**Kick-off: self-driving crop sprayer**

Contract growers need a wheeled, battery-electric robot that sprays orchards and greenhouses with nobody in the mist. They run the machines themselves and pay for every repair. Volume is 1,500 a year.

**Work**
- 120 L of mix, 126 kg payload, 1.5 m/s.
- At least 7 L/min in all, to both sides at once, reaching 6 m each side. Drops mostly under 250 µm.
- Spray aimed from 10° below level to straight overhead.

**Ground and room**
- Tree rows and doors leave 900 mm of width and 1,300 mm of height, with everything moving.
- Soft soil, 15 % slopes with a full tank, and 80 mm of height difference between left and right ruts with every wheel still pulling. 130 mm clear under the chassis between the wheels.
- Empty mass up to 95 kg, for the trailer ramp.

**Power**
- It takes the growers' existing pack: 52.5 V, 20 Ah, 7 kg, 182 × 109 × 289 mm, handle on top, lowered onto a T-slot connector at its back.
- One pack must outlast one tank. Average draw while spraying: 2,500 W at most.

**Safety and upkeep**
- Water jets to IPX6 (no dust rating asked), farm chemicals, sun.
- A stop button that works even if one contact fails. The machine must hold itself on the slope without power, yet one person must be able to push it away when it is dead.
- Moving parts of the spray gear guarded to ISO 13857.
- A failed wheel drive exchanged in the field in 30 minutes with hand tools.

**Money**
Works cost 5,000 USD, with tooling under 700,000 USD.

**Who makes it**
We have machining, welding, sheet-metal, coating and electronics halls, and regular suppliers for castings, forgings, plastics, rubber, composites, extrusions, springs, gears, pressings and machine elements.

The designer's answer:

## What the ground asks of a wheel

Loaded mass is 80 + 126 = 206 kg, or 505 N on each of four wheels if shared evenly.

- **Slope:** 15 % takes 300 N, and soft soil about 200 N (coefficient 0.1). On a 203 mm wheel radius that is 500 × 0.203 / 4 = 25 N·m a wheel.
- **Turning on the spot:** a tyre can't ask for more than its grip, 0.7 × 505 × 0.203 = 72 N·m on an even load.
- **Ruts:** I take 3 g.

## Fitting it into 900 mm

| Choice | Taken | Rejected, and why |
|---|---|---|
| Steering | Skid | Steered wheels: at 35° lock a 650 mm wheelbase turns about a point 650 / tan 35° = 928 mm beside its middle, not on the spot, and kingpins and an actuator are more to repair |
| Uneven ground | Rear beam rocking on one pin | Rigid frame: a rut lifts a wheel. Four sprung arms: at least four wearing pivots for the grower to pay for |
| Wheel motor | Small motor, 40:1 gear | Direct drive: 75 N·m is 36 times what a 0.87 kg motor gives, so about 31 kg a wheel |
| Drops | Spinning disc in a fan's stream | Pressure nozzles: ten a side at 20 bar need holes of about 0.4 mm, which clog |
| Tank | Rotomoulded | Blow moulded: a dearer tool for 1,500 a year |

The battery and sensor mast stand in front. The tank lies low between and over the wheels, 720 mm wide and 802 mm long. The heads stand behind it, so the mist starts behind the camera.

## A frame that lets one axle rock

Two 25.4 × 50.8 × 3.175 mm aluminium rails carry the tank, which is bolted down at four points. If those take all the load, the moment is highest at the rear ones: 399 N × 150 mm = 60 N·m a rail. At 3 g, through the bolt hole (3,870 mm³), that gives 46 MPa.

The front beam is bolted across the rails with fitted M10 bolts. The rear beam rocks ±8° on a 25 mm pin, so its wheels can differ by 686 × sin 8° = 95 mm. Rubber buffers end the travel, and metal cheeks stop it at 9°.

Skid turns twist the rear beam in yaw: 369 N × 0.686 m = 253 N·m. Its two bushes sit 65 mm apart between centres, so each takes 3.9 kN, or 7.8 MPa. The pin's two 12.7 mm plates are joined by a bridge and two floors into a box out to the rails.

## One drive for all four corners

The same housings and gear at every corner mean 6,000 sets a year, which earns die-cast housings. Only the freewheel pin and the face it sits on differ from left to right, so the grower needs a spare for each side.

- **Torque:** the motor gives 0.85 N·m rated and 2.1 N·m peak. Through 40:1 at about 90 %, that is 30 and 75 N·m, against 25 and 72.
- **Speed:** 71 rpm gives 1.5 m/s. The motor's 3,000 rpm allows 75.
- **Brake:** 2 N·m, spring-applied, holds 80 N·m at the wheel. The slope alone asks 15.
- **Bearings:** two 6205, 26 mm between centres. With a full tank a rear wheel carries about 596 N. Its side slide of 0.7 × 596 = 417 N at the tread puts 85 N·m on them, 3.3 kN each. The wheel's load adds 0.7 kN on the outer one: 4.0 kN, against 7.8 kN static.
- **Pushing:** a sprung pin holds the gear's outer ring. Pulled and turned, it frees the wheel from motor and brake.

## From tank to mist

Each flexible-impeller pump sweeps about π × 38 × 2.5 × 16 = 4.8 cm³ a turn, or 4.8 L/min at 1,000 rpm. I expect 4 after slip.

The disc is 72 mm across and turns at 16,000 rpm: 60 m/s at its rim. Flinging 4 L/min takes 0.067 kg/s × 60² = 240 W, or 0.145 N·m, against 0.18 rated. The 300 W fan, at 50 % efficiency, drives air at about 21 m/s through its ring. A cup on the disc's back shares the liquid out through twelve notches.

## Aiming without tearing hoses

Pan and tilt use the same hollow servo, 5 N·m rated and 12 peak. A 3 kg head hung 100 mm off the tilt axis would ask 3 N·m. Pan has no dead weight to lift on level ground.

The feed hose runs through the pan servo's bore and the hollow tilt trunnion, and swivels at both ends. The head's cable has a coil of eight turns for pan and one of five for tilt.

## Power and stop

Seven 52.5 V branches have electronic switches that trip at 25 A, so there is no fuse to change in the power box. A converter supplies 24 V to pumps and servos. One stop contact opens the branches. The other cuts a separate line that feeds the brakes, the motor control and the gate drivers of the three switches for heads and pumps. Either stops the wheels and cuts off the spray gear.

## Pieces and how they are made

| Pieces | Material | Process, and what it asks |
|---|---|---|
| Rails, uprights, hoops | 6061-T6 | Sawn or bent tube. Uprights and hoops are bent soft, then aged |
| Pivot plates | 6061-T6 | Laser. Pin bores reamed in line after welding |
| Pump tray, battery seat, forks | 5052-H32 | Laser and fold |
| Beams | A356 | Gravity die-cast, 2° draft on the walls, pads milled |
| Drive housings, disc-motor stalk | A380 | Die-cast, 1 to 1.5° draft on most walls |
| Output shaft | 42CrMo4 | Turned, seats ground |
| Hub | C45 | Forged, turned, broached |
| Freewheel pins | 420 stainless | Bent, hardened |
| Tank | HDPE | Rotomoulded in a two-part mould, inserts moulded in |
| Barrel, fan, battery collar | PA6-GF30 | Injection moulded |
| Cone, intake, fork and sensor-bar shells | ASA | Injection moulded, for sun |
| Disc, cup, pump body | PP-GF30 | Injection moulded, for chemicals |
| Impeller | FKM on 316 core | Cured in the mould |

Motors, gears, brakes, bearings, servos, wheels, battery, connectors and navigation units are bought.

## Building and repairing

The frame is welded and coated first. Then come mast posts, beams and finished drives, battery cradle and power box, pumps, tank, sensor bar and heads. Wheels and battery go on last. With its wheel off, a drive comes away with four M8 screws and one plug. The hub's shaft seal is changed from the wheel's side.

## Check against the brief

| Target | Verdict |
|---|---|
| 900 mm wide | Met without disc guards while the frame stands level: 796 over tyres and 824 over the heads on level ground, about 850 with the rear axle fully rocked and the heads at their worst pan angle. Missed with both axles in 80 mm ruts: the lean moves the low-side head out by 925 × 80 / 686 = 108 mm, to about 910 over head and tyre, so the heads must come lower or reach less far. To be checked with the guards: the pan axes stand 180 mm from the middle, which leaves a guard 450 − 180 = 270 mm of reach, and the disc alone takes 232 |
| 1,300 mm high | Met: 1,161 at the worst tilt |
| 95 kg empty | To be tested: specified at 80, pieces estimated at 85 |
| 120 L, 126 kg | To be tested, see the pivot below |
| 1.5 m/s | Met on firm ground: 71 of 75 rpm. To be tested on soft soil, where slip over 5 % would ask for a faster motor |
| 15 % slope, driving and holding | Met: 25 of 30 N·m at a soil coefficient of 0.1; brake 80 N·m against 15. Softer soil is to be tested: 0.14 uses up the rated torque |
| 80 mm ruts | Met: 95 |
| 130 mm clearance | Met: 151 under the drives |
| 7 L/min, 6 m, 250 µm | To be tested |
| Aim −10° to overhead | Met: −12° to 188° by one head with the other near level, and −12° to straight up by both together. With the pan axes 168 mm from the middle, the mouths would overlap by 12 mm when both point straight up; at 180 mm they stand 2 × (180 − 174) = 12 mm apart |
| Growers' pack fits | Met in size: drawn at 182 × 109 × 289 mm without its handle and rubber guard, with 1 mm free a side in the seat. The dock must still be tried on a real pack |
| Pack outlasts tank | To be tested with the draw: 25 min at 2,500 W; a tank lasts 17 min at 7 L/min |
| 2,500 W average | To be tested |
| IPX6, chemicals, sun | To be tested |
| Stop with one failed contact | To be tested: the circuit is planned so that either contact stops the wheels and cuts the three branches to heads and pumps |
| Pushing by hand | To be tested on level soft soil: about 200 N with a full tank, plus the freed gears' drag. Missed up the slope, where 500 N is too much for one person: the tank must be emptied first |
| Guarded spray gear | Fans met: intake slots under 6 mm, at least 15 mm from the blades; outlet gaps under 7 mm, over 60 mm away. Missed at the spray discs |
| 30-minute drive exchange | To be tested |
| Cost and tooling | Not costed: parts and tools must be priced against 5,000 and 700,000 USD before release. Served by one common drive, the rotomoulded tank, and cut and folded sheet |

Trade-offs, and what must still change:

- **Pivot box:** with 7.94 mm plates I estimate 102 MPa at its cable openings in a rut with a full tank, where welded metal yields at 110. A margin of 8 % is too thin under a loaded axle, so the plates are 12.7 mm. They were 38 % of the section there, bridge and floors the rest, which gives 102 / (0.62 + 0.38 × 12.7 / 7.94) = 83 MPa and a margin of 32 %. That is against yield; fatigue of the welds over repeated ruts must still be worked out. It is still the first thing to load-test.
- **Skid torque:** the margin is 4 % on an even load, and 2 % at the estimated 85 kg. A full tank's centre lies 420 mm behind the front axle, so the rear tyres can grip for about 85 N·m, more than the drives' 75. Where they do, the machine turns in an arc. This stays open: turning on the spot there takes a motor peak of about 2.4 N·m and a gear for 85 N·m, not 80.
- **Spray discs:** they spin in the open, beyond the cone. People must keep away. Each disc needs a guard to ISO 13857, and the spray must be tested through it. Still to be worked out are bars that let the drops by and keep fingers off the rim, in the 270 − 232 = 38 mm of room beyond it, which is there only while the frame stands level.
- **Heads:** they can hit each other, and only the controller keeps them apart. From straight up, about 2° more tilt on each closes the 12 mm between them. At full down-tilt the cone passes about 3 mm over its hoop. Needed are stops or an interlock that work without the controller, and more height between head and hoop if tolerances and shaking can use up the 3 mm.

The model that follows doesn't have the disc guards yet, and can't be released without them.

design.py (build123d, millimetres) builds the pieces and their assembly, and ends with product, the parts list, where each made piece names the folder of its shop programs. Part 1 of 5:

FILE: design.py
import math
from copy import deepcopy
from functools import cache

from build123d import *


SIDES = (-1, 1)
CUT = Mode.SUBTRACT
UP, DOWN, FORE, AFT, PLUS_X, MINUS_X = (0, 0, 1), (0, 0, -1), (0, -1, 0), (0, 1, 0), (1, 0, 0), (-1, 0, 0)
PITCH = {3: 0.5, 4: 0.7, 5: 0.8, 6: 1.0, 8: 1.25, 10: 1.5, 12: 1.5, 16: 1.5}  # ISO 261; M12 and M16 are fine
CLEAR = {3: 3.4, 4: 4.5, 5: 5.5, 6: 6.6, 8: 9.0, 10: 11.0}  # ISO 273 medium
PILOT = 3.4  # for ST4.2 screws in plastic
WALL, PLASTIC_DRAFT, DIE_DRAFT = 2.5, 0.6, 1.5
ROOT_R, SHUT_OFF = 1.5, 3.5  # inside corners of mouldings; the lean of faces where a tool's halves shut on each other
EDGE_BREAK = 0.3  # on the cut edges of plates that are too long to tumble
SHEET, PLATE, GASKET, SQUEEZED, FOAM_FREE = 3.04, 4.76, 1.0, 0.8, 1.5  # rubber is fitted 20 % thinner than cut, foam a third
BITE = (GASKET - SQUEEZED) / 2
RING_GRIP, SHAFT_GRIP, PUSH_GRIP, BOND = 0.01, 0.003, 0.04, 0.05  # on the radius: interference in bearing seats, on k5 journals and on pressed parts; play for adhesive

# Wheels: 4.00-8 lug tyres
WHEEL_R, HALF_TRACK, TYRE_HALF, BEAD_R, LUGS = 203, 343, 55, 101.6, 16
WHEELBASE = 650
WHEEL_BOLT_R, RIM_T, RIM_PILOT, WHEEL_WASHER = 50, 3, 42, 2  # 4 x M10 on PCD 100

# Wheel drive: stations are distances from the machine's middle plane
COVER_AT, MOTOR_AT, GEAR_AT, GEAR_END = 166, 190, 232, 355
DRIVE_HALF, DRIVE_TOP, DRIVE_CORNER, PAD_HIGH = 52, 60, 10, 63
TIE, TIE_SINK, TIE_SEAL = 42, 6, 1
MOUNT_AT, MOUNT_HALF = (242, 283), 24
PORT_AT, PORT_HIGH, PLUG_HIGH = 185, (0, 46), 42
PIN_AT, PIN_FACE, PIN_D, PIN_SCREW = 274, 60, 6.35, 19
PIN_REACH, PIN_STEM, PIN_BEND, PIN_JOG, PIN_HANDLE = 18.5, 22, 9.5, 28, 65
PIN_LIFT, COLLAR_T, SPRING_LONG, SPRING_D, SPRING_WIRE = 5.5, 2, 14, 9.6, 0.9
PIN_CHAMFER, RING_HOLE, RING_LEAD, RING_FLOAT = 0.8, 7, 0.5, 0.5  # the pin finds its hole wherever the reducer's ring floats
PIN_BUSH, PIN_SEAL_T, PIN_COLLAR, ROTOR_FLOAT = (6.4, 12, 10), 3, 13.5, 0.3  # DIN 179 A bush
BOARD_AT, BOARD_T, BOARD_HALF, BOARD_CORNER, BOARD_POST_R = 185, 1.6, 44, 19, 37
STATOR_AT, STATOR_LONG, STATOR_D, ROTOR_D, LEAD_R = 201, 25, 92, 56, 41.5
ROTOR_END, ROTOR_TIP, ROTOR_SEAT, ROTOR_FLAT = 190.5, 276, 14, 3
ROTOR_BEARINGS, SHIELD_AT, SHIELD_D = (191.5, 231), 228, 94
BRAKE_AT, BRAKE_LONG, BRAKE_SCREW_R = 241, 14, 27
REDUCER_AT, REDUCER_LONG, REDUCER_D, RATIO = 258, 42, 92, 40
SHAFT_AT, SHAFT_END, STUB_D, CARRIER_END = 282, 397, 22, 301.5
KEY, KEY_LONG, INNER_KEY_LONG, KEYS_AT = 6, 25, 20, (289, 358)  # DIN 6885, two opposite at each end
OUTPUT_BEARINGS, SEAL_AT, SEAL = (304, 330), 348, (35, 47, 7)
BEARING_LIP, SPACER = 43, (46, 51.8)
HUB_AT, HUB_FACE, HUB_END, HUB_D, HUB_T = 345, 367, 372, 124, 11
B6000, B6205, B6805 = (10, 26, 8, 15.1), (25, 52, 15, 33.6), (25, 37, 7, 28.8)  # bore, outside, width, inner ring

# Frame
RAIL_W, RAIL_H, RAIL_WALL, RAIL_X, RAIL_LOW = 25.4, 50.8, 3.175, 222, 362
RAIL_FRONT, RAIL_REAR = -125, 1055
RAIL_IN, RAIL_OUT, RAIL_TOP = RAIL_X - RAIL_W / 2, RAIL_X + RAIL_W / 2, RAIL_LOW + RAIL_H
BEAM_LOW, BEAM_PAD, BEAM_TOP, BEAM_END, BEAM_KNEE = WHEEL_R + PAD_HIGH, 288, 345, 291, (115, 164)
BEAM_ARCH, REAR_ARCH, EAR_TOP, EAR_BOLT_Z, EAR_BOLT_Y = 300, 280, 390, 377, 31
BEAM_FILLET = 16  # where the front beam steps down to its drive pads
BEAM_CAP, BEAM_CAP_X, BEAM_CAP_Z = (16, 6), 190, 298
FIT_D, FIT_SHANK, FIT_LONG, EAR_POCKET = 11, 32.5, 50, 21  # DIN 609 M10 in reamed holes
BEAM_HALF, BEAM_WALL, BEAM_DRAFT, BEAM_STOCK = 46, 5, 2, 1.5
PIVOT_Z, PIVOT_D, PIVOT_FACE, PIVOT_T, PIVOT_PLAY = 322, 25, 42.4, 12.7, 0.4
BUSH_D, BUSH_LONG, BUSH_FLANGE, SPOT_D, ROCK = 28, 20, 3, 38, 8
BEAM_SLEEVE, BUMPER_SLEEVE, SLEEVE_WALL = 19.05, 9.525, 1.5  # they keep the cross bolts from crushing the rails
REAR_PAD, RIB_STATIONS, RIB_EDGE, RIB_DRAFT, RIB_FILLET = 313, (32, 96, 160, 224), 4, 1, 4  # the rear beam keeps its depth out to the drives
BUFFER_D, BUFFER_H, BUFFER_STUD, RIVET_NUT_D, RIVET_NUT_HEAD, RIVET_NUT_LONG = 40, 15, 20, 11, 14, 17
HARD_STOP, CHEEK, CHEEK_T = 9, (207, 240), 7  # a crushed buffer lets the cheeks meet the rail, with the tyre 8 clear of the tank
PIVOT_GAP = PIVOT_FACE + BUSH_FLANGE + PIVOT_PLAY
PIVOT_OUT = PIVOT_GAP + PIVOT_T
KEEPER, KEEPER_EDGE, KEEPER_SCREWS = (56, 17), 8.5, [(-19, 17), (19, 17)]
WAY_Z, HOSE_WAY_Z, CABLE_WAY_X, CABLE_WAY, BUSH_HOLE, BRIDGE_Z = 384, 364, 181, (44, 25), 24, 401  # the ways pass an M16 elbow plug beside two cables
FLOOR_Z, FLOOR_IN, FLOOR_PITCH, BRIDGE_HOLE = 368, 20, 80, 44  # the pivot's floors lie under the cable ways, and the suction hose runs between them
LANE_X, LANE_PITCH, LANE_Z = 187.5, 9, 386
TRAY_FRONT, TRAY_REAR, TRAY_H, BEND_R = 775, 1050, 42, 4
TRAY_TOP = RAIL_LOW + SHEET
BUMPER_D, BUMPER_WALL, BUMPER_LOW, BUMPER_HIGH, BUMPER_R = 25.4, 1.5, 375, 449, 50
BUMPER_START, BUMPER_LEG, BUMPER_RISE, BUMPER_BOLTS, BUMPER_PLUG = -74, 85, 35, (-86, -108), (22.225, 46)
BUMPER_X = RAIL_IN - BUMPER_D / 2

# Mast, battery and sensor bar
MAST_X, MAST_Y, MAST_TUBE, MAST_WALL, MAST_TOP, MAST_R = 127, -40, 19.05, 3.175, 894, 50
MAST_FOOT, MAST_BOLT, COLLAR_BOLTS, PLATE_BOLTS = 76, 27, (534, 603), (552, 620)
MAST_LOW, MAST_IN, MAST_BACK = RAIL_TOP + MAST_TUBE / 2, MAST_X - MAST_TUBE / 2, MAST_Y + MAST_TUBE / 2
BATTERY_HALF, BATTERY_HIGH, BATTERY_HANDLE = 91, 634, 677
BATTERY_FRONT, BATTERY_BACK, BATTERY_SLIDE, BATTERY_LIFT = -195, -86, 150, 300
SEAT_TOP, SEAT_HORN, SEAT_LIP, SEAT_NOTCH = BEAM_TOP + SHEET, 390, 361, 64
SEAT_SCREWS = [(x, y) for x in (-66, 66) for y in (-16, 22)]
PAD, PAD_X = (20, 90, 3), 70
BATTERY_LOW, BATTERY_DECK = SEAT_TOP + PAD[2], 640
LATCH_HALF, LATCH_T, LATCH_HOOK, LATCH_Z, LATCH_TOP, LATCH_SWING = 14, 6, 6, 518, 657, 4
LATCH_ROOM = (1.6, 0.6)  # over the pack's deck, at the hook's nose and at its root: a ramp of 8 degrees, which locks itself
LATCH_Y = BATTERY_BACK + 1 + LATCH_T / 2
COLLAR_LOW, COLLAR_FLARE, COLLAR_LIP, COLLAR_TOP, COLLAR_WALL = 515, 586, 602, 640, 3
BOX_LOW, BOX_HIGH, BOX_HALF, BOX_DEEP, BOX_FLANGE = 366, 626, 79, 45, 12
BOX_Z, BOX_Y, BOX_TALL = (BOX_LOW + BOX_HIGH) / 2, MAST_BACK + PLATE, (BOX_HIGH - BOX_LOW) / 2
BOX_FLANGE_T, BOX_GROOVE, BOX_SEAL, BOX_PITCH, BOX_SCREW_OUT = 4.5, (-1.3, 3.2, 2), (-1, 3), 90, 7  # the groove's and the seal's edges stand so far out from the wall
BOX_SCREWS = [*((s * (BOX_HALF + BOX_SCREW_OUT), k * BOX_PITCH) for s in SIDES for k in (-1, 0, 1)), *((s * BOX_PITCH / 2, t * (BOX_TALL + BOX_SCREW_OUT)) for s in SIDES for t in SIDES)]
SOCKET_X, SOCKET_ROWS, SIGNAL_Z, SOCKET_D, PLUG_AXIS, PLUG_REACH = 61, (420, 446, 472, 498), 578, 16, 19, 24
POWER_BOARD, STANDOFF, SOCKET_PIN_X, SOCKET_PIN_D = (146, 210), 10, 3.3, 2
POWER_HOLES = [*((x, y) for x in (-52, 52) for y in (-63, -11)), (-52, 42), (52, 42), *((x, 104) for x in (-52, 0, 52))]
POWER_BOARD_UP, PLATE_TOP, TERMINALS = 7, 654, [(-9, -66), (9, -66)]
DOCK_LOW, DOCK_TOP, DOCK_WAY, DOCK_WAY_Z, DOCK_PLAY, DOCK_CLEAR, DOCK_SEAL = 372, 530, 16, 388, 0.3, 2, 24
DOCK_TEE, PLUG_HALF, PLUG_AT, PLUG_LONG = ((20, -1, 8), (28, 8, 26)), 22, (11, 23), 15
DOCK_SCREWS = [(x, z - BOX_Z) for x in (-40, 40) for z in (385, 517)]
BAR_HALF, BAR_LOW, BAR_FLOOR, BAR_SEAM, BAR_TOP, BAR_CORNER = 199, 882, 891, 904, 936, 36
BAR_DEEP = 88
BAR_SCREWS = [(s * x, t * y) for x, y in ((78, 30), (146, 30)) for s in SIDES for t in SIDES]
BAR_GAP, BAR_LIP = 1, (2.75, 1.2, 3)  # the gasket's room; the lip's inset, width and height
COMPUTER_SCREWS, CAMERA_SCREW = [(x, y) for x in (-55, 55) for y in (-22, 22)], 22
ANTENNA_X, ANTENNA_D, ANTENNA_FOOT, ANTENNA_TOP = 164, 32, 954, 1073
CAMERA_D, CAMERA_TOP, STOP_X, STOP_HOLE = 76, 981, -98, 22.3  # IEC 60947-5-1 panel hole

# Tank, 120 L with 5 % of free room over it. Its facets touch a core that is TANK_ROUND smaller all round.
TANK_WALL, TANK_ROUND, TANK_WAIST, TANK_TOP = 5, 46, 585, 672
TANK_PLAN = [(-168, 86), (168, 86), (314, 200), (314, 678), (243, 796), (-243, 796)]
TANK_LEANS = [(30, 3), (42, 19), (58, 5), (40, 8), (25, 4)]  # above and below the waist
WING_RISE, BELLY_LOW, BELLY_HALF, BELLY_Y, BELLY_LEAN, BELLY_CORNER = 9, 335, 136, (150, 470), 20, 32
SUMP_HALF, SUMP_LONG, SUMP_FALL, DRAIN_Y, DRAIN_D = 25, 50, (6, 4), 445, 25  # the floor falls to a flat at its rear
HUMP_TOP, HUMP_HALF, HUMP_Y, HUMP_LEAN, HUMP_ROUND, BELLY_ROUND = 708, 62, (250, 350), 55, 30, 20
NECK_Y, NECK_D, NECK_TOP, NECK_BORE = 555, 224, 710, 176
LID_D, LID_LOW, LID_TOP, LID_T, VENT_D = 228, 724, 746, 3, 20
LID_THREAD, LID_PITCH, LID_SEAL, RING_GASKET, RING_SCREW_R = 212, 4, 3, 2, 96
SENSOR_Y, SENSOR_D, SENSOR_FOOT, OUTLET_Z, OUTLET_D = 150, 20, 6, 369, 22
TANK_BOLTS, TANK_PLAY, INSERT_D, INSERT_LONG, SENSOR_SCREW_R = (240, 500), 11, 16, 16, 28.5  # the rails' holes let the tank grow in the sun

# Pumps and plumbing
PUMP_X, PUMP_Y, PUMP_BORE, PUMP_CAM, PUMP_DEEP, PUMP_HIGH, PUMP_WALL = 150, 941, 38, 1.25, 16, 27, 3.6
PUMP_SCREW, PUMP_PORT, PUMP_WAY, PUMP_PILOT, WEAR_T = 18.5, 38, 6.6, 2, 1.52
KIDNEY_R, KIDNEY_WIDE, KIDNEY_DEEP, KIDNEY_ARC = 15.1, 6.6, 4, 102  # the lands between the two span 53 degrees, a cell 45
VANES, VANE_ROOT, VANE_TIP, VANE_BEAD, VANE_PRESS = 8, 4.8, 2.2, 2.8, 1
IMPELLER_HUB, CORE_FLATS, DRIVE_FLATS = 22, 14.287, 6
PUMP_LOW = TRAY_TOP + WEAR_T + SQUEEZED
STRAINER_Y, METER_X, METER_Y, SPLITTER_Y, SPLITTER, UNIT_SCREW = 858, 64, 1025, 945, (116, 74, 40), 20
SUCTION_HOSE, PUMP_HOSE, FEED_HOSE, BARB_LONG = (13, 18), (10, 14), (6, 8), 14  # bore and outside

# Spray heads. Stations are distances along the duct from the tilt axis.
HOOP_D, HOOP_WALL, HOOP_X, HOOP_Z, HOOP_R = 19.05, 2, 274, 714.5, 45
HOOP_GAP, HOOP_JOG, HOOP_SHANK, HOOP_BOLT, HOOP_FOOT_T = 32, 30, 50, 58, 7.94
HEAD_X, HEAD_Z, TILT = 180, 925, 9  # both mouths can point straight up, 12 apart
HEAD_Y = 980
DECK_HALF, DECK_LOW = 42, HOOP_Z + HOOP_D / 2
SERVO_D, SERVO_LONG, SERVO_SCREW_R, SERVO_SINK, SERVO_LEAD_R = 76, 24, 32, 3.8, 24
FLANGE_D, FLANGE_T, FLANGE_SCREW_R, SPIGOT, SERVO_BORE = 50, 6, 20, (30, 27, 8), 22
PAN_Z = DECK_LOW + PLATE + SERVO_LONG
FORK_LOW, FORK_IN, FORK_HALF, FORK_R, FORK_SLOT = PAN_Z + FLANGE_T, 124.5, 39.5, 6.5, 11
FORK_OUT = FORK_IN + PLATE
BOSS_END = FORK_OUT - FLANGE_T
SHELL_HALF, SHELL_LOW, SHELL_BED, SHELL_LEDGE, SHELL_WAY = 42, 730.7, 782, (824, 846), 774
LOOP_X, LOOP_Y, LOOP_Z = 72, (47, 99), 765
SHELL_IN, SHELL_ARM, SHELL_OUT, SHELL_SCREWS = 120.5, 163, 176, ((160, 748), (138, 864))
SHELL_LAP, SHELL_POST, POST_D, POST_LONG = 16, (22, 85), 7.1, 30
DUCT_R, INTAKE_END, BARREL_START, BARREL_END, DUCT_SCREW_R = 106, -72, -24, 46, 108.5
INTAKE_R, INTAKE_FIELD, CONE_R, CONE_MID, MOUTH_R, MOUTH_AT, SLAT_PITCH = 104, 94, 120, (135, 90), 174, 160, 8
NACELLE_R, NACELLE_AT, GUIDE_VANES, STALK_SCREW_R, MOTOR_SCREW_R = 38, -14, 8, 42, 15
SKIRT_AT, SKIRT_NOTCH, MOUTH_LIP, RIM_SLOTS, RIM_SLOT = 28, 10, 6, 72, (5, 14)
SLAT, SLAT_DEEP, CROSS_RIB, CROSS_PITCH, CROSS_DEEP = 2.2, 7, 2.8, 47, 14  # a finger's 30 N gives a slat 10 MPa
GUARD_RINGS, GUARD_PITCH, GUARD_BAR, GUARD_DEEP, SPOKE, SPOKE_DEEP = 6, 9.1, 2.2, 6, 3, 9
FAN_R, FAN_AT, BLADES, FAN_SOCKET = 100, -44, 5, 11
FAN_BLADE = [(30, 15, 11), (66, 24, 9.5), (102, 30, 7.5)]  # radius, half width, half rise
STALK_R, STALK_STEP, STALK_END, STALK_SCREW = 17.7, 95, 208, 9.5
STALK_TAPER, STALK_FOOT_R, FINS, FIN_END = 3, 42, 12, 157  # the foot leaves a slot of 6.4 in the guard, by ISO 13857
DISC_MOTOR_D, DISC_MOTOR_LONG = 30, 90
DISC_AT, DISC_FACE, DISC_R, DISC_TEETH = 212, 229, 36, 24
CUP_MOUTH, CUP_R, CUP_WALL, CUP_HIGH, CUP_SINK, CUP_NOTCHES, CUP_NOTCH = 18, 22.5, 1.8, 6, 0.6, 12, (1.2, 0.8)
FEED_D, FEED_WALL, FEED_R, FEED_FROM, FEED_TO, FEED_TIP_R, FEED_TURN, FEED_BEND = 6.35, 0.7, 24.5, 70, 216.5, 15, 40, 12.7
COIL_R, COIL_PITCH, COIL_TAIL, TILT_COILS, PAN_COILS, TILT_COIL_AT, PAN_COIL_AT = 12, 8.4, 16, 5, 8, -105, 539
CLIP_HIGH, CLIP_T, CLIP_WIDTH, FORK_CLIP_Y = 6.8, 1, 9, -73
SWIVEL_AT, TILT_BOSS, DOG, TIE_INSERT, TIE_WASHER = 50, 40, (7, 6), 12, 4
VENT_R, VENT_HOLE, NACELLE_DRAIN = 25.5, 13, 31


# Sketching and drilling


def tan(degrees):
    return math.tan(math.radians(degrees))


def polar(radius, degrees):
    return radius * math.cos(math.radians(degrees)), radius * math.sin(math.radians(degrees))


def circle_of(radius, count, first=0):
    return [polar(radius, first + 360 * k / count) for k in range(count)]


def corners(x, y):
    return [(sx * x, sy * y) for sx in SIDES for sy in SIDES]


def both(half):
    """A whole outline from the half that lies at +x."""
    return [*half, *((-p[0], *p[1:]) for p in reversed(half) if p[0])]


def outline(points, plane=Plane.XY):
    """A face through (x, y) or (x, y, corner radius)."""
    flat = [p[:2] for p in points]
    turning = sum(a[0] * b[1] - a[1] * b[0] for a, b in zip(flat, flat[1:] + flat[:1]))
    with BuildSketch(plane) as sketch:
        Polygon(*(flat if turning > 0 else flat[::-1]), align=None)
        for x, y, radius in (p for p in points if len(p) > 2 and p[2]):
            fillet(sketch.vertices().sort_by_distance((x, y, 0))[0], radius)
    return sketch.sketch


def pane(x0, x1, y0, y1, radius=0, plane=Plane.XY):
    return outline([(x0, y0, radius), (x1, y0, radius), (x1, y1, radius), (x0, y1, radius)], plane)


def level(z):
    return Plane.XY.offset(z)


def facing(at, way, x=None):
    """The place of a piece whose own z points along way."""
    return Location(Plane(at, x_dir=x, z_dir=way))


def turns(count, first=0):
    return [Rot(0, 0, first + 360 * k / count) for k in range(count)]


def pattern(solid, places, mode=Mode.ADD):
    add([deepcopy(solid).moved(p if isinstance(p, Location) else Pos(*p)) for p in places], mode=mode)


def spin(points, mode=Mode.ADD, at=((0, 0),)):
    """Revolves (radius, z) about the z axis of each place."""
    pattern(Solid.revolve(outline(points, Plane.XZ).face(), 360, Axis.Z), at, mode)


def peg(d, z0, z1, at=((0, 0),), mode=Mode.ADD, draft=0):
    """A round, d across at z0, that narrows toward z1 by its draft."""
    spin([(0, z0), (d / 2, z0), (d / 2 - abs(z1 - z0) * tan(draft), z1), (0, z1)], mode, at)


def block(x0, x1, y0, y1, z0, z1, radius=0, draft=0, mode=Mode.ADD, at=((0, 0),)):
    """A block with round upright corners that narrows from z0 toward z1 by its draft."""
    lean = abs(z1 - z0) * tan(draft)
    foot = pane(x0, x1, y0, y1, radius, level(z0)).face()
    head = pane(x0 + lean, x1 - lean, y0 + lean, y1 - lean, radius and max(radius - lean, 0.3), level(z1)).face() if draft else None
    pattern(Solid.make_loft([foot.outer_wire(), head.outer_wire()], True) if draft else Solid.extrude(foot, (0, 0, z1 - z0)), at, mode)


def ribs(count, first, r0, r1, width, z0, z1, draft, radius=0):
    """Radial ribs that narrow from z0 toward z1."""
    block(r0, r1, -width / 2, width / 2, z0, z1, radius, draft, at=turns(count, first))


def border(part, way):
    """The edges round those faces that don't stand along z, and look up (1) or down (-1)."""
    edges = [edge for face in part.faces() if way * face.normal_at().Z > 0.2 for edge in face.edges()]
    return [edge for edge in edges if edges.count(edge) == 1]


def hole(at, along, d, depth, **more):
    return dict(at=list(at), along=list(along), d=d, depth=depth, **more)


def tapped(at, along, size, thread, depth=None):
    """A metric tapped hole; the drill goes three pitches past the thread."""
    return hole(at, along, round(size - PITCH[size] + 0.01, 1), depth or thread + 3 * PITCH[size], tap=size, tap_depth=thread, pitch=PITCH[size])


def drill(holes):
    """Cuts holes with the point of a 118 degree drill; threads are plain, at their major diameter."""
    tools = []
    for h in holes:
        r, deep = h["d"] / 2, h["depth"]
        mouth = [(h["tap"] / 2, 0), (h["tap"] / 2, h["tap_depth"]), (r, h["tap_depth"]), (r, deep)] if "tap" in h else [(h.get("ream", h["d"]) / 2, z) for z in (0, deep)]
        if "countersink" in h:
            mouth = [(h["countersink"] / 2 + 0.5, 0), (r, h["countersink"] / 2 - r), (r, deep)]
        tool = Solid.revolve(outline([(0, -0.5), (mouth[0][0], -0.5), *mouth[1:], (0, deep + r / tan(59))], Plane.XZ).face(), 360, Axis.Z)
        tools.append(tool.moved(facing(h["at"], h["along"])))
    add(tools, mode=CUT)


def fold(floor, flanges, thickness, radius):
    """Sheet with flanges bent up square. A flange: (middle of its edge, way out, the spans of its bend, its face above the bend)."""
    extrude(floor, thickness)
    for (x, y), way, spans, face in flanges:
        out = Vector(*way)
        along = Vector(UP).cross(out)
        for a, b in spans:
            revolve(pane(a, b, 0, thickness, plane=Plane((x, y, 0), x_dir=along, z_dir=out)), Axis((x, y, thickness + radius), -along), 90)
        extrude(Plane(Vector(x, y, thickness + radius) + out * radius, x_dir=along, z_dir=out) * face, thickness)


def bent(points, radius):
    """The centre line of a tube through its corner points."""
    with BuildLine() as line:
        FilletPolyline(*points, radius=radius)
    return line.wire()


def tube(path, d, wall=0):
    with BuildPart() as part:
        with BuildSketch(Plane(path @ 0, z_dir=path % 0)):
            Circle(d / 2)
            if wall:
                Circle(d / 2 - wall, mode=CUT)
        sweep(path=path)
    return part.part


def hexagon(flats, z0, z1, mode=Mode.ADD):
    extrude(outline(circle_of(flats / math.sqrt(3), 6), level(z0)), z1 - z0, mode=mode)


def flatted(d, flat, z0, z1, mode=Mode.ADD, sides=(1,)):
    """A round with a flat at that distance from its axis."""
    with BuildSketch(level(z0)) as sketch:
        Circle(d / 2)
        with Locations([(0, s * (flat + d)) for s in sides]):
            Rectangle(2 * d, 2 * d, mode=CUT)
    extrude(sketch.sketch, z1 - z0, mode=mode)


# Standard parts


def make_cap_screw(size, length):
    head, key = {3: (5.5, 2.5), 4: (7, 3), 5: (8.5, 4), 6: (10, 5), 8: (13, 6)}[size]
    with BuildPart() as part:
        spin([(0, -length), (size / 2 - 0.4, -length), (size / 2, 0.4 - length), (size / 2, 0), (head / 2, 0), (head / 2, 0.9 * size), (0.45 * head, size), (0, size)])
        hexagon(key, 0.45 * size, size, CUT)
    return part.part


def make_button_screw(size, length):
    head, high, key = {3: (5.7, 1.65, 2), 4: (7.6, 2.2, 2.5), 5: (9.5, 2.75, 3), 6: (10.5, 3.3, 4)}[size]
    with BuildPart() as part:
        spin([(0, -length), (size / 2, -length), (size / 2, 0), (head / 2, 0), (head / 2, 0.2 * high), (0.38 * head, 0.7 * high), (0.22 * head, high), (0, high)])
        hexagon(key, 0.3 * high, high, CUT)
    return part.part


def make_tapping_screw(length):
    with BuildPart() as part:
        spin([(0, -length), (0.4, -length), (2.1, 3.4 - length), (2.1, 0), (4, 0), (4, 2), (2.6, 3.4), (0, 3.4)])
        block(-2, 2, -0.5, 0.5, 1.6, 4, mode=CUT)
        block(-0.5, 0.5, -2, 2, 1.6, 4, mode=CUT)
    return part.part


def make_wheel_bolt():
    with BuildPart() as part:
        hexagon(16, 0, 6.4)
        peg(10, -16, 0)
    return part.part


def make_fitted_bolt():
    with BuildPart() as part:
        hexagon(16, 0, 6.4)
        spin([(0, -FIT_LONG), (5, -FIT_LONG), (5, -FIT_SHANK), (FIT_D / 2 - 0.5, -FIT_SHANK), (FIT_D / 2, 1 - FIT_SHANK), (FIT_D / 2, 0), (0, 0)])
    return part.part


def make_lock_nut(size):
    flats, high, top = {5: (8, 4.7, 6.2), 6: (10, 5.2, 7), 16: (24, 14.8, 19.6)}[size]
    with BuildPart() as part:
        hexagon(flats, 0, high)
        peg(0.94 * flats, high, top, draft=15)
        peg(size, 0, top, mode=CUT)
    return part.part


def make_thin_nut(size, flats, high):
    with BuildPart() as part:
        hexagon(flats, 0, high)
        peg(size, 0, high, mode=CUT)
    return part.part


def make_ring(bore, outside, width):
    """A washer, collar, spring or flat seal."""
    with BuildPart() as part:
        spin([(bore / 2, 0), (outside / 2, 0), (outside / 2, width), (bore / 2, width)])
    return part.part


def make_inner_ring(bearing):
    return make_ring(bearing[0], bearing[3], bearing[2])


def make_outer_ring(bearing):
    return make_ring(bearing[3] + 0.6, bearing[1], bearing[2])


def make_circlip(bore, outside, thickness):
    with BuildPart() as part:
        add(make_ring(bore, outside, thickness))
        block(-2, 2, 0, outside, 0, thickness, mode=CUT)
    return part.part


def make_shaft_seal(bore, outside, width):
    r, big = bore / 2, outside / 2 + 0.1
    with BuildPart() as part:
        spin([(big, 0), (big, width), (r + 0.6, width), (r, width / 2), (r, 1), (r + 1.2, 1), (r + 1.6, width - 1.5), (big - 1.2, width - 1.5), (big - 1.2, 0)])
    return part.part


def make_o_ring(bore, cord):
    with BuildPart() as part:
        Torus((bore + cord) / 2, cord / 2)
    return part.part


def make_key():
    with BuildPart() as part:
        with BuildSketch():
            SlotOverall(KEY_LONG, KEY)
        extrude(amount=KEY)
    return part.part


def make_inner_key():
    """Form AB: square at the shaft's end."""
    with BuildPart() as part:
        add(make_key())
        split(bisect_by=Plane.YZ.offset(KEY_LONG / 2 - INNER_KEY_LONG))
    return part.part


def barb(bore, root, tip, at):
    """A spigot for a hose of that bore, with one ridge behind its tip."""
    r = bore / 2
    spin([(0, root), (r, root), (r, tip - 6), (r + 0.7, tip - 6), (r + 0.7, tip - 5.5), (r - 0.2, tip), (0, tip)], at=at)


def make_tube_plug(w, h, wall, thread=0):
    """Ribbed end plug for a tube of that section: with a cap, or flush with a tapped core."""
    with BuildPart() as part:
        block(wall - w / 2, w / 2 - wall, wall - h / 2, h / 2 - wall, -18 if thread else -6, 0, 1)
        if thread:
            peg(thread, -18, 0, mode=CUT)
        else:
            block(-w / 2, w / 2, -h / 2, h / 2, 0, 3, 2, 15)
    return part.part


# Wheel


def make_tyre():
    carcass = [(BEAD_R, 28), (BEAD_R, 36), (114, 36), (137, 53, 30), (160, 52), (174, 46), (183, 34), (188, 12)]
    inside = [(114, 28), (139, 45), (166, 42), (179, 20)]
    tread = [(152, 48), (154, 54), (176, TYRE_HALF, 14), (197, 45, 12), (WHEEL_R, 10), (WHEEL_R, -2), (184, -2), (183, 22), (170, 43)]
    whole = lambda half: [*half, *((r, -z, *more) for r, z, *more in reversed(half))]
    with BuildPart() as lug:
        spin(tread)
        extrude(outline([(-12, -5), (9, -5), (33, 25), (40, 60), (16, 60), (10, 28)], Plane.YZ.offset(120)), 90, mode=Mode.INTERSECT)
    with BuildPart() as part:
        spin([*whole(carcass), *reversed(whole(inside))])
        add([deepcopy(lug.part.mirror(Plane.XY) if k % 2 else lug.part).moved(place) for k, place in enumerate(turns(2 * LUGS, 4))], clean=False)
    return part.part


def make_rim():
    face = HUB_FACE - HALF_TRACK
    with BuildPart() as part:
        spin([(114, 36), (BEAD_R, 36), (BEAD_R, 20), (90, 12), (90, -12), (BEAD_R, -20), (BEAD_R, -36), (114, -36), (114, -38), (99.6, -38, 3), (99.6, -21), (88, -13), (88, 13), (99.6, 21), (99.6, 38, 3), (114, 38)])
        spin([(RIM_PILOT / 2, face), (66, face), (80, 4), (89, 4), (89, 4 + RIM_T), (81.5, 4 + RIM_T), (67.5, face + RIM_T), (RIM_PILOT / 2, face + RIM_T)])
        peg(CLEAR[10], 0, 40, circle_of(WHEEL_BOLT_R, 4, 45), CUT)
        peg(8, -2, 26, [facing((94, 0, 17), (-0.6, 0, 0.8))])  # valve
    return part.part


# Wheel drive: z runs outward along the axle, y up

TIES = corners(TIE, TIE)
BOARD_POSTS = circle_of(BOARD_POST_R, 3, 30)
BRAKE_SCREWS = circle_of(BRAKE_SCREW_R, 3, 30)
COVER_LONG, MOTOR_LONG, GEAR_LONG = MOTOR_AT - SQUEEZED - COVER_AT, GEAR_AT - MOTOR_AT, GEAR_END - GEAR_AT
DIE_STOCK = 0.6


def drive_block(inset, z0, z1, draft=DIE_DRAFT, mode=Mode.ADD):
    half = DRIVE_HALF - inset
    block(-half, half, -half, DRIVE_TOP - inset, z0, z1, DRIVE_CORNER - inset, draft, mode)


GEAR_STEP, CLIP_AT, CLIP_WIDE, CLIP_D = REDUCER_AT + REDUCER_LONG - GEAR_AT, OUTPUT_BEARINGS[0] - GEAR_AT, 2.15, 55  # DIN 472 groove
GEAR_BORE = [(SHIELD_D / 2 + 1, 0), (SHIELD_D / 2, 1), (SHIELD_D / 2, 10), (REDUCER_D / 2 + 0.05, 11), (REDUCER_D / 2 + 0.05, GEAR_STEP), (B6205[1] / 2 + 0.8, GEAR_STEP), (B6205[1] / 2 - RING_GRIP, GEAR_STEP + 0.8),
             (B6205[1] / 2 - RING_GRIP, HUB_AT - GEAR_AT), (BEARING_LIP / 2, HUB_AT - GEAR_AT), (BEARING_LIP / 2, GEAR_LONG)]
SEAL_SEAT = [(SEAL[1] / 2 + 0.5, GEAR_LONG), (SEAL[1] / 2, GEAR_LONG - 0.8), (SEAL[1] / 2, SEAL_AT - GEAR_AT), (BEARING_LIP / 2, SEAL_AT - GEAR_AT)]  # the seal goes in from the wheel's side
GEAR_CORE = [(46.4, -1), (46.1, 9), (45.7, 11), (44.8, GEAR_STEP - 0.6, 0.8), (43, GEAR_STEP - 0.6), (42.6, GEAR_STEP + 0.3), (25.6, GEAR_STEP + 0.3), (24.8, 112.4, 0.8), (20.9, 112.4), (20.5, GEAR_LONG)]
GEAR_SIDE_LONG, GEAR_PAD_TOP = 53, PAD_HIGH + DIE_STOCK
GEAR_PADS = [facing((s * MOUNT_HALF, 0, at - GEAR_AT), AFT) for s in SIDES for at in MOUNT_AT]
GEAR_HOLES = {"end": [tapped((x, y, 0), UP, 5, 12) for x, y in TIES],
              "top": [tapped((s * MOUNT_HALF, PAD_HIGH, at - GEAR_AT), FORE, 8, 15) for s in SIDES for at in MOUNT_AT],
              **{s: [*(tapped((s * PIN_FACE, y, PIN_AT - GEAR_AT), (-s, 0, 0), 4, 8) for y in (-PIN_SCREW, PIN_SCREW)),
                     hole((s * PIN_FACE, 0, PIN_AT - GEAR_AT), (-s, 0, 0), PIN_BUSH[1] - 0.3, 17, ream=PIN_BUSH[1])] for s in SIDES}}


def pin_pocket(side):
    """Cores out the rib behind the freewheel pin's boss."""
    def section(z):
        floor, lean = DRIVE_HALF - 0.7 + (z + 1) * tan(DIE_DRAFT), (z + 1) * tan(SHUT_OFF)
        return pane(*sorted((side * floor, side * (70 - lean))), lean - 8, 8 - lean, 1, level(z))
    with BuildPart() as part:
        loft([section(-1), section(PIN_AT - GEAR_AT - 10.5)], ruled=True)
    return part.part


@cache
def cast_gear_housing():
    face = -DIE_STOCK
    with BuildPart() as part:
        drive_block(0, face, 5)
        split(bisect_by=Plane((0, 30, 5), z_dir=(0, tan(DIE_DRAFT), 1)), keep=Keep.BOTTOM)  # draft for the pads' slide
        spin([(0, face), (DRIVE_HALF - 1, face), (49.6, GEAR_STEP + 4.5, 5), (31, GEAR_STEP + 4.5, 3), (29.5, GEAR_LONG, 2), (0, GEAR_LONG)])
        peg(11, face, 19, TIES, draft=DIE_DRAFT)
        ribs(4, 45, 47, math.hypot(TIE, TIE), 4.5, face, 18, DIE_DRAFT)
        peg(17, 34, GEAR_PAD_TOP, GEAR_PADS, draft=DIE_DRAFT)
        for s in SIDES:
            for y, half in ((-PIN_SCREW, 4.4), (0, 11), (PIN_SCREW, 4.4)):
                block(*sorted((s * 42, s * (PIN_FACE + 1.3))), y - half, y + half, face, GEAR_SIDE_LONG, 1.5, 0.8)
            add(pin_pocket(s), mode=CUT)
        peg(11, PIN_FACE + 1.4, 48.5, [facing((0, 0, PIN_AT - GEAR_AT), (s, 0, 0)) for s in SIDES], CUT, 1.5)
        peg(6.3, GEAR_PAD_TOP, PAD_HIGH - 18, GEAR_PADS, CUT, 2.3)
        peg(3.9, face, 11, TIES, CUT, 2.8)
        foot, head = (pane(26, r, -w, w, plane=level(z)) for r, w, z in ((44, 2.4, GEAR_STEP + 2), (28.5, 1.4, GEAR_LONG - 10)))
        pattern(loft([foot, head], ruled=True, mode=Mode.PRIVATE), turns(6, 30))
        spin([(0, -1), *GEAR_CORE, (0, GEAR_LONG)], CUT)
    return part.part


def make_gear_housing():
    with BuildPart() as part:
        add(cast_gear_housing())
        spin([(0, -2), (90, -2), (90, 0), *GEAR_BORE, (0, GEAR_LONG)], CUT)
        spin([(BEARING_LIP / 2, GEAR_LONG), *SEAL_SEAT], CUT)
        peg(CLIP_D, CLIP_AT - CLIP_WIDE, CLIP_AT, mode=CUT)
        block(-60, 60, PAD_HIGH, 70, -1, 70, mode=CUT)
        for s in SIDES:
            block(*sorted((s * PIN_FACE, s * 70)), -30, 30, -1, 70, mode=CUT)
        drill(sum(GEAR_HOLES.values(), []))
    return part.part


MOTOR_FLOOR, MOTOR_SEAT = 4, ROTOR_BEARINGS[0] - MOTOR_AT
MOTOR_BORE = [(SHIELD_D / 2 + 0.5, MOTOR_LONG), (SHIELD_D / 2, MOTOR_LONG - 0.5), (SHIELD_D / 2, SHIELD_AT - MOTOR_AT), (STATOR_D / 2, SHIELD_AT - MOTOR_AT), (STATOR_D / 2, STATOR_AT - MOTOR_AT), (42, STATOR_AT - MOTOR_AT)]
MOTOR_BEARING_BORE = [(B6000[1] / 2 + 0.5, 10), (B6000[1] / 2 - RING_GRIP / 2, 9.5), (B6000[1] / 2 - RING_GRIP / 2, MOTOR_SEAT), (9.5, MOTOR_SEAT)]
MOTOR_HOLES = [*(hole((x, y, 0), UP, CLEAR[5], MOTOR_LONG + 1) for x, y in TIES), *(tapped((x, y, BOARD_AT - MOTOR_AT), UP, 3, 10, 11) for x, y in BOARD_POSTS)]


@cache
def cast_motor_housing():
    end = MOTOR_LONG + DIE_STOCK
    with BuildPart() as part:
        drive_block(0, 0, MOTOR_FLOOR)
        peg(102, 1, end, draft=1)
        peg(11, 1, end, TIES, draft=1)
        ribs(4, 45, 47, math.hypot(TIE, TIE), 4.6, 1, end, 1)
        for mouth, floor in ((0, 16), (end, end - 16)):
            peg(5.2, mouth, floor, TIES, CUT, 2.4)
        spin([(0, 10), (17, 10, 1), (17.3, MOTOR_FLOOR, 1), (44.2, MOTOR_FLOOR, 1), (44.6, 11.6), (44.9, 11.6), (45.6, end), (0, end)], CUT)
        spin([(0, 0), (10.4, 0), (10.5, MOTOR_SEAT + DIE_STOCK), (12.2, MOTOR_SEAT + DIE_STOCK), (12.6, 11), (0, 11)], CUT)
        peg(8, 0, BOARD_AT - MOTOR_AT, BOARD_POSTS, draft=3)
        peg(13.4, MOTOR_FLOOR, -1, [(0, LEAD_R - 5.2)], CUT, 4)  # the motor's plug passes here
    return part.part


def make_motor_housing():
    with BuildPart() as part:
        add(cast_motor_housing())
        spin([(42, MOTOR_LONG + 2), (90, MOTOR_LONG + 2), (90, MOTOR_LONG), *MOTOR_BORE], CUT)
        spin([(9.5, 10), *MOTOR_BEARING_BORE], CUT)
        drill(MOTOR_HOLES)
    return part.part


SHIELD_WEB, SHIELD_SEAT, SHIELD_LONG = BRAKE_AT - SHIELD_AT, ROTOR_BEARINGS[1] + B6000[2] + ROTOR_FLOAT - SHIELD_AT, REDUCER_AT - SHIELD_AT - RING_FLOAT
SHIELD_OUTSIDE = [(SHIELD_D / 2 - 0.48, 0), (SHIELD_D / 2 + PUSH_GRIP, 0.5), (SHIELD_D / 2 + PUSH_GRIP, 4), (SHIELD_D / 2 - 0.03, 4.2), (SHIELD_D / 2 - 0.03, SHIELD_WEB + 1)]
SHIELD_BORE = [(B6000[1] / 2 + 0.5, 2), (B6000[1] / 2 - RING_GRIP / 2, 2.5), (B6000[1] / 2 - RING_GRIP / 2, SHIELD_SEAT), (9.5, SHIELD_SEAT)]
O_RING, O_GROOVE = (90.8, 2), (6.5, 2.65, 90.8)  # from, width, floor
SHIELD_HOLES = [tapped((x, y, SHIELD_WEB), DOWN, 3, 5, 6) for x, y in BRAKE_SCREWS]


@cache
def cast_end_shield():
    with BuildPart() as part:
        spin([(10.4, SHIELD_WEB), (10.5, SHIELD_SEAT - DIE_STOCK), (12.2, SHIELD_SEAT - DIE_STOCK), (12.6, 2), (16.6, 2, 0.8), (17, SHIELD_WEB - 4, 1), (42.8, SHIELD_WEB - 4, 1), (43.3, -DIE_STOCK),
              (47.5, -DIE_STOCK), (47.9, SHIELD_WEB), (45.6, SHIELD_WEB), (45.1, SHIELD_LONG), (43, SHIELD_LONG), (42.3, SHIELD_WEB, 1)])
        peg(7.4, SHIELD_WEB - 5, SHIELD_WEB, [(0, LEAD_R - 4)], CUT, 4)
    return part.part


def make_end_shield():
    start, wide, floor = O_GROOVE
    with BuildPart() as part:
        add(cast_end_shield())
        spin([(40, -1), (40, 0), *SHIELD_OUTSIDE, (50, SHIELD_WEB + 1), (50, -1)], CUT)
        spin([(9.5, 2), *SHIELD_BORE], CUT)
        spin([(floor / 2, start), (50, start), (50, start + wide), (floor / 2, start + wide)], CUT)
        drill(SHIELD_HOLES)
    return part.part


COVER_WALL = 3
PORTS = [((s * (DRIVE_HALF - (MOTOR_AT - SQUEEZED - PORT_AT) * tan(DIE_DRAFT)), y, PORT_AT - COVER_AT), (s, 0, -tan(DIE_DRAFT))) for s in SIDES for y in PORT_HIGH]
COVER_HOLES = [*(tapped(at, tuple(-Vector(way).normalized()), 3, 4.8, 5.6) for at, way in PORTS), tapped((0, PLUG_HIGH, 0), UP, SOCKET_D, 10, 12)]


@cache
def cover_room():
    with BuildPart() as part:
        drive_block(COVER_WALL, COVER_LONG, COVER_WALL, 2.2)
        fillet(part.faces().sort_by(Axis.Z)[0].edges(), 1.5)
        for x, y in TIES:
            x0, x1 = sorted((x - math.copysign(7.5, x), math.copysign(62, x)))
            block(x0, x1, y - 7.5 if y > 0 else -62, y + 7.5, 1, COVER_LONG + 1, 6, 2.2, CUT)
        for s in SIDES:  # ribs that keep the side screws' holes blind
            block(*sorted((s * BOARD_HALF, s * 62)), -4, 4, 1, COVER_LONG + 1, 2, 2.2, CUT)
        peg(23, 1, 6.5, [(0, PLUG_HIGH)], CUT, 4)
    return part.part


@cache
def cast_drive_cover():
    with BuildPart() as part:
        drive_block(0, COVER_LONG, 0)
        fillet(part.faces().sort_by(Axis.Z)[0].edges(), 3)
        add(cover_room(), mode=CUT)
        peg(10.2, 0, TIE_SINK, TIES, CUT, 4)
        peg(6.9, COVER_LONG, TIE_SINK, TIES, CUT, 2.2)
        peg(13.8, 6.5, 0, [(0, PLUG_HIGH)], CUT, 4)
    return part.part


def make_drive_cover():
    with BuildPart() as part:
        add(cast_drive_cover())
        drill(COVER_HOLES)
    return part.part


def flat_cover_gasket():
    with BuildSketch() as sketch:
        add(pane(-DRIVE_HALF, DRIVE_HALF, -DRIVE_HALF, DRIVE_TOP, DRIVE_CORNER))
        add(outline(both([(34, -48), (34, -34), (48, -34), (48, 34), (34, 34), (34, DRIVE_TOP - 4)])), mode=CUT)
        with Locations(TIES):
            Circle(3, mode=CUT)
    return sketch.sketch


def make_cover_gasket():
    with BuildPart() as part:
        extrude(flat_cover_gasket(), GASKET)
    return part.part


LEAD_NOTCH, BOARD_HOLE = (7, 33), 3.2
LEAD_PLUG_X, BRAKE_PLUG, SIGNAL_PLUG = 25, (-31, 28), (26, -30)  # mouths of the supply's and the motor's plug, and the two small plugs
DRIVER_OUTLINE = both([(BOARD_HALF - BOARD_CORNER, -BOARD_HALF), (BOARD_HALF, BOARD_CORNER - BOARD_HALF), (BOARD_HALF, BOARD_HALF - BOARD_CORNER), (BOARD_HALF - BOARD_CORNER, BOARD_HALF),
                       (LEAD_NOTCH[0], BOARD_HALF), (LEAD_NOTCH[0], LEAD_NOTCH[1] + 1.5), (LEAD_NOTCH[0] - 1.5, LEAD_NOTCH[1])])


def make_driver_board():
    with BuildPart() as part:
        extrude(outline(DRIVER_OUTLINE), BOARD_T)
        peg(BOARD_HOLE, 0, BOARD_T, BOARD_POSTS, CUT)
    return part.part


ROTOR_STEPS = (ROTOR_BEARINGS[0] + B6000[2] - ROTOR_END, ROTOR_BEARINGS[1] - ROTOR_END, BRAKE_AT - 1.5 - ROTOR_END, ROTOR_TIP - ROTOR_END)


def rotor_shaft_profile(stock=0):
    """stock: what is left a side on the seats, for grinding."""
    a, b, c, end = ROTOR_STEPS
    journal, seat = B6000[0] / 2 + SHAFT_GRIP + stock, ROTOR_SEAT / 2 + stock
    return [(4.5, 0), (journal, 0.5), (journal, a), (6.6, a), (seat, a + 0.4), (seat, b - 0.4), (6.6, b), (journal, b), (journal, c - 0.4), (4.6, c), (3.98, c), (3.98, end - 0.5), (3.5, end)]


def make_rotor_shaft():
    with BuildPart() as part:
        spin([(0, 0), *rotor_shaft_profile(), (0, ROTOR_STEPS[3])])
        block(-5, 5, ROTOR_FLAT - 0.02, 5, ROTOR_STEPS[2] + 2, ROTOR_STEPS[3], mode=CUT)
    return part.part


KEY_FLOOR = STUB_D / 2 - 3.5
OUTPUT_STEPS = [z - SHAFT_AT for z in (OUTPUT_BEARINGS[0] - 2, OUTPUT_BEARINGS[0] + B6205[2], OUTPUT_BEARINGS[1], HUB_AT - 0.5, HUB_END - 1, SHAFT_END)]
THREAD_RELIEF = (3.15, 13.7)


def output_shaft_profile(stock=0):
    a, b, c, d, e, end = OUTPUT_STEPS
    stub, journal = STUB_D / 2 - 0.01 + stock, B6205[0] / 2 + SHAFT_GRIP + stock
    return [(STUB_D / 2 - 0.5, 0), (stub, 0.5), (stub, a), (12, a), (journal, a + 0.5), (journal, b), (15, b), (15.5, b + 0.5), (15.5, c - 0.5), (15, c), (journal, c), (journal, d - 0.5), (12, d), (stub, d), (stub, e - 0.5), (STUB_D / 2 - 0.5, e), (8, e), (8, end - 1.2), (6.8, end)]


def make_output_shaft():
    wide, floor = THREAD_RELIEF
    with BuildPart() as part:
        spin([(0, 0), *output_shaft_profile(), (0, OUTPUT_STEPS[-1])])
        spin([(floor / 2, OUTPUT_STEPS[4]), (9, OUTPUT_STEPS[4]), (9, OUTPUT_STEPS[4] + wide), (floor / 2, OUTPUT_STEPS[4] + wide)], CUT)
        add([place * make_key() for at in KEYS_AT for place in key_places(at - SHAFT_AT)], mode=CUT)
    return part.part


def key_places(z):
    return [facing((0, s * KEY_FLOOR, z), (0, s, 0), UP) for s in SIDES]


SPACER_LONG = OUTPUT_BEARINGS[1] - OUTPUT_BEARINGS[0] - B6205[2]


def make_bearing_spacer():
    """It lies between the outer rings, so that the pair is pressed home by them."""
    return make_ring(*SPACER, SPACER_LONG)

HUB_LONG, HUB_TOP, KEYWAY = HUB_END - HUB_AT, HUB_FACE - HUB_AT, STUB_D / 2 + 2.8
HUB_BACK = [(SEAL[0] / 2 - 1, 0), (SEAL[0] / 2, 2), (SEAL[0] / 2, HUB_TOP - HUB_T - 1), (SEAL[0] / 2 + 1, HUB_TOP - HUB_T), (HUB_D / 2 - 1, HUB_TOP - HUB_T), (HUB_D / 2, HUB_TOP - HUB_T + 1)]
HUB_FRONT = [(RIM_PILOT / 2 - 1.1, HUB_LONG), (RIM_PILOT / 2 - 0.1, HUB_LONG - 1), (RIM_PILOT / 2 - 0.1, HUB_TOP), (HUB_D / 2 - 1, HUB_TOP), (HUB_D / 2, HUB_TOP - 1)]
HUB_HOLES = [tapped((x, y, HUB_TOP), DOWN, 10, HUB_T + 3, HUB_T + 4) for x, y in circle_of(WHEEL_BOLT_R, 4, 45)]


def make_hub():
    with BuildPart() as part:
        spin([(STUB_D / 2, 0.5), (STUB_D / 2 + 0.5, 0), *HUB_BACK, *reversed(HUB_FRONT), (STUB_D / 2, HUB_LONG)])
        block(-KEYWAY, KEYWAY, -KEY / 2, KEY / 2, 0, HUB_LONG, mode=CUT)
        drill(HUB_HOLES)
    return part.part


def make_stator():
    with BuildPart() as part:
        spin([(ROTOR_D / 2 + 0.5, 4), (32, 0), (STATOR_D / 2 - BOND, 0), (STATOR_D / 2 - BOND, STATOR_LONG - 4), (42, STATOR_LONG), (32, STATOR_LONG), (ROTOR_D / 2 + 0.5, STATOR_LONG - 4)])
        peg(5, 0, STATOR_LONG, circle_of(LEAD_R - 4, 12, 0), CUT)  # gaps between the coils
    return part.part


def make_brake():
    with BuildPart() as part:
        spin([(8.2, 0), (31, 0), (31, BRAKE_LONG), (8.2, BRAKE_LONG), (8.2, 4.1), (22.5, 4.1), (22.5, 1.9), (8.2, 1.9)])
        peg(CLEAR[3], 0, BRAKE_LONG, BRAKE_SCREWS, CUT)
        peg(6.5, BRAKE_LONG - 2, BRAKE_LONG, BRAKE_SCREWS, CUT)
    return part.part


def make_brake_disc():
    with BuildPart() as part:
        peg(16, 1, 11)
        peg(44, 2, 4)
        flatted(8, ROTOR_FLAT, 0, 12, CUT)
    return part.part


def make_reducer_ring():
    with BuildPart() as part:
        spin([(8.1, 0), (REDUCER_D / 2, 0), (REDUCER_D / 2, REDUCER_LONG), (20.1, REDUCER_LONG), (20.1, REDUCER_LONG - 4), (38, REDUCER_LONG - 4), (38, 4), (8.1, 4)])
        r, rim = RING_HOLE / 2, REDUCER_D / 2
        spin([(0, 40.5), (r, 40.5), (r, rim - RING_LEAD), (r + RING_LEAD + 1, rim + 1), (0, rim + 1)], CUT,
             [facing((0, 0, PIN_AT - REDUCER_AT + RING_FLOAT / 2), (*polar(1, 60 * k), 0)) for k in range(6)])
    return part.part


def make_reducer_sun():
    with BuildPart() as part:
        peg(16, 0, 20)
        peg(20, 4.2, 20)
        flatted(8, ROTOR_FLAT, 0, 19, CUT)
    return part.part


def make_reducer_carrier():
    end = CARRIER_END - REDUCER_AT
    with BuildPart() as part:
        spin([(10.3, 4.3), (37.6, 4.3), (37.6, REDUCER_LONG - 4.2), (20, REDUCER_LONG - 4.2), (20, end), (STUB_D / 2, end), (STUB_D / 2, 23), (0, 23), (0, 20.3), (10.3, 20.3)])
        block(-KEY / 2, KEY / 2, -KEYWAY, KEYWAY, 23, end, mode=CUT)
    return part.part


def make_drive_socket():
    """It is screwed into the loose cover, and seals by an O-ring under its hexagon; the leads from its potted back end in plugs for the driver board."""
    with BuildPart() as part:
        peg(SOCKET_D, -7, 10)
        hexagon(19, 0, 3)
        peg(13, -13, -7)
    return part.part


def make_plug():
    """Sealed elbow plug, on a socket that stands 10 out; the lead leaves along +x."""
    with BuildPart() as part:
        peg(20, 3.5, 14)
        peg(16, 14, PLUG_AXIS + 7, draft=2)
        peg(13, 0, PLUG_REACH, [facing((0, 0, PLUG_AXIS), PLUS_X)], draft=2)
        peg(SOCKET_D, 3.5, 10, mode=CUT)
    return part.part


def make_cap(head, stem, long):
    """Push-in cap."""
    with BuildPart() as part:
        spin([(0, -long), (stem / 2 - 0.5, -long), (stem / 2, 1 - long), (stem / 2, 0), (head / 2, 0), (head / 2 - 0.5, 1.5), (0, 1.5)])
    return part.part


def pin_points(side):
    high = PIN_STEM + PIN_BEND
    return [(0, 0, -PIN_REACH), (0, 0, high), (-side * PIN_JOG, 0, high), (-side * PIN_JOG, PIN_HANDLE, high)]


def freewheel_pin(side):
    with BuildPart() as part:
        add(tube(bent(pin_points(side), PIN_BEND), PIN_D))
        chamfer([face.edge() for face in part.faces().filter_by(GeomType.PLANE)], PIN_CHAMFER)
    return part.part


def make_left_pin():
    return freewheel_pin(1)


def make_right_pin():
    return freewheel_pin(-1)


GUIDE_T, GUIDE_FLOOR, GUIDE_HORN = 3, COLLAR_T + SPRING_LONG, 32


def make_pin_guide():
    """Houses the spring; the pulled pin is turned onto the horn to stay out."""
    with BuildPart() as part:
        extrude(outline(both([(5.5, -PIN_SCREW - 6, 5), (11, 0, 12), (5.5, PIN_SCREW + 6, 5)])), GUIDE_T)
        peg(PIN_COLLAR + 5, 0, GUIDE_FLOOR + WALL, draft=2)
        block(-3, 3, -7.9, -5.2, GUIDE_FLOOR, GUIDE_HORN, 0.8, 1)
        peg(PIN_COLLAR + 0.7, 0, COLLAR_T + PIN_LIFT, mode=CUT, draft=1)
        peg(10.8, 0, GUIDE_FLOOR, mode=CUT, draft=1)
        peg(PIN_D + 0.25, 0, GUIDE_FLOOR + WALL, mode=CUT)
        peg(CLEAR[4], 0, GUIDE_T, [(0, -PIN_SCREW), (0, PIN_SCREW)], CUT)
    return part.part


# Frame and axle beams; the beams are inverted channels, and keep the machine's heights

MOUNT_HOLES = [(s * x, y) for s in SIDES for x in MOUNT_AT for y in (-MOUNT_HALF, MOUNT_HALF)]
BEAM_PADS = (BEAM_PAD, REAR_PAD)
BEAM_HOLES = [[hole((x, y, BEAM_LOW), UP, CLEAR[8], pad - BEAM_LOW + 1) for x, y in MOUNT_HOLES] for pad in BEAM_PADS]
EAR_SPOTS = [((s * RAIL_IN, y, EAR_BOLT_Z), (-s, 0, 0)) for s in SIDES for y in (-EAR_BOLT_Y, EAR_BOLT_Y)]
EAR_HOLES = [*(hole(*spot, FIT_D - 0.3, FIT_SHANK - RAIL_W + 2, ream=FIT_D) for spot in EAR_SPOTS), *(tapped(*spot, 10, 27, 30) for spot in EAR_SPOTS)]
CAP_WAY = Vector(0, -1, tan(BEAM_DRAFT)).normalized()
CAP_SPOTS = [(s * BEAM_CAP_X, (BEAM_CAP_Z - BEAM_LOW) * tan(BEAM_DRAFT) - BEAM_HALF, BEAM_CAP_Z) for s in SIDES]
CAP_HOLES = [hole(at, tuple(-CAP_WAY), BEAM_CAP[1], 6) for at in CAP_SPOTS]
SEAT_HOLES = [tapped((x, y, BEAM_TOP), DOWN, 6, 12) for x, y in SEAT_SCREWS]
BEAM_SOLE, CORES_MEET = BEAM_LOW - BEAM_STOCK, (BEAM_LOW + REAR_PAD) / 2


def beam_prism(half, inset=0, mode=Mode.ADD):
    """A front view, drawn through the beam's depth between its drafted walls."""
    depth = lambda z: BEAM_HALF - inset - (z - BEAM_LOW) * tan(BEAM_DRAFT)
    with BuildPart() as prism:
        extrude(outline(both(half), Plane.XZ), 60, both=True)
        extrude(outline(both([(depth(250), 250), (depth(400), 400)]), Plane.YZ), 400, both=True, mode=Mode.INTERSECT)
    add(prism.part, mode=mode)


def beam_underside(arch):
    return [(BEAM_KNEE[0], arch, 20), (BEAM_KNEE[1], BEAM_SOLE, 10)]


def rocked(x, gap, angle):
    """The height on the rear beam that lies gap under the rail when the beam has rocked by that angle."""
    return PIVOT_Z + (RAIL_LOW - gap - PIVOT_Z) / math.cos(math.radians(angle)) - x * tan(angle)


def beam_crown(rear, inset=0):
    """The beam's top line, from its end to its middle."""
    end, pad = BEAM_END - inset, BEAM_PADS[rear] - inset
    if rear:
        top, knee = rocked(24, BUFFER_H, ROCK) - inset, (rocked(0, BUFFER_H, ROCK) - REAR_PAD) / tan(ROCK)
        return [(end - 1, pad, 2), (knee, pad), (24, top, 40), (0, top)]
    return [(end - 0.8, pad, 2), (RAIL_IN + 4.5 - inset, pad, BEAM_FILLET), (RAIL_IN + 2.5 - inset, BEAM_TOP - inset, 0 if not inset else 2), (0, BEAM_TOP - inset)]


def beam_hollow(rear, inset):
    return [(BEAM_END - inset + 0.5, 251), *beam_crown(rear, inset)]


def beam_room(rear, inset=BEAM_WALL):
    with BuildPart() as part:
        beam_prism(beam_hollow(rear, inset), inset)
    return part.part


def rear_pockets(z):
    """The rooms at that height between the zigzag ribs, which make the open channel stiff against the twist of the wheels' push."""
    reach, rise = BEAM_HALF - BEAM_WALL, z - BEAM_LOW
    rib = RIB_EDGE + 2 * rise * tan(RIB_DRAFT)
    with BuildSketch(level(z)) as sketch:
        Rectangle(2 * BEAM_END + 20, 2 * (reach - rise * tan(BEAM_DRAFT)))
        for s in SIDES:
            for k, (a, b) in enumerate(zip(RIB_STATIONS, RIB_STATIONS[1:])):
                run = Vector(s * (b - a), 2 * (reach + 1) * (-1) ** k)
                with Locations((s * (a + b) / 2, 0)):
                    Rectangle(run.length + 20, rib, math.degrees(math.atan2(run.Y, run.X)), mode=CUT)
            with Locations((s * MOUNT_AT[0], 0)):
                Rectangle(rib, 2 * BEAM_HALF, mode=CUT)
        fillet(sketch.vertices(), RIB_FILLET)
    return sketch.sketch.faces().sort_by(Axis.X)
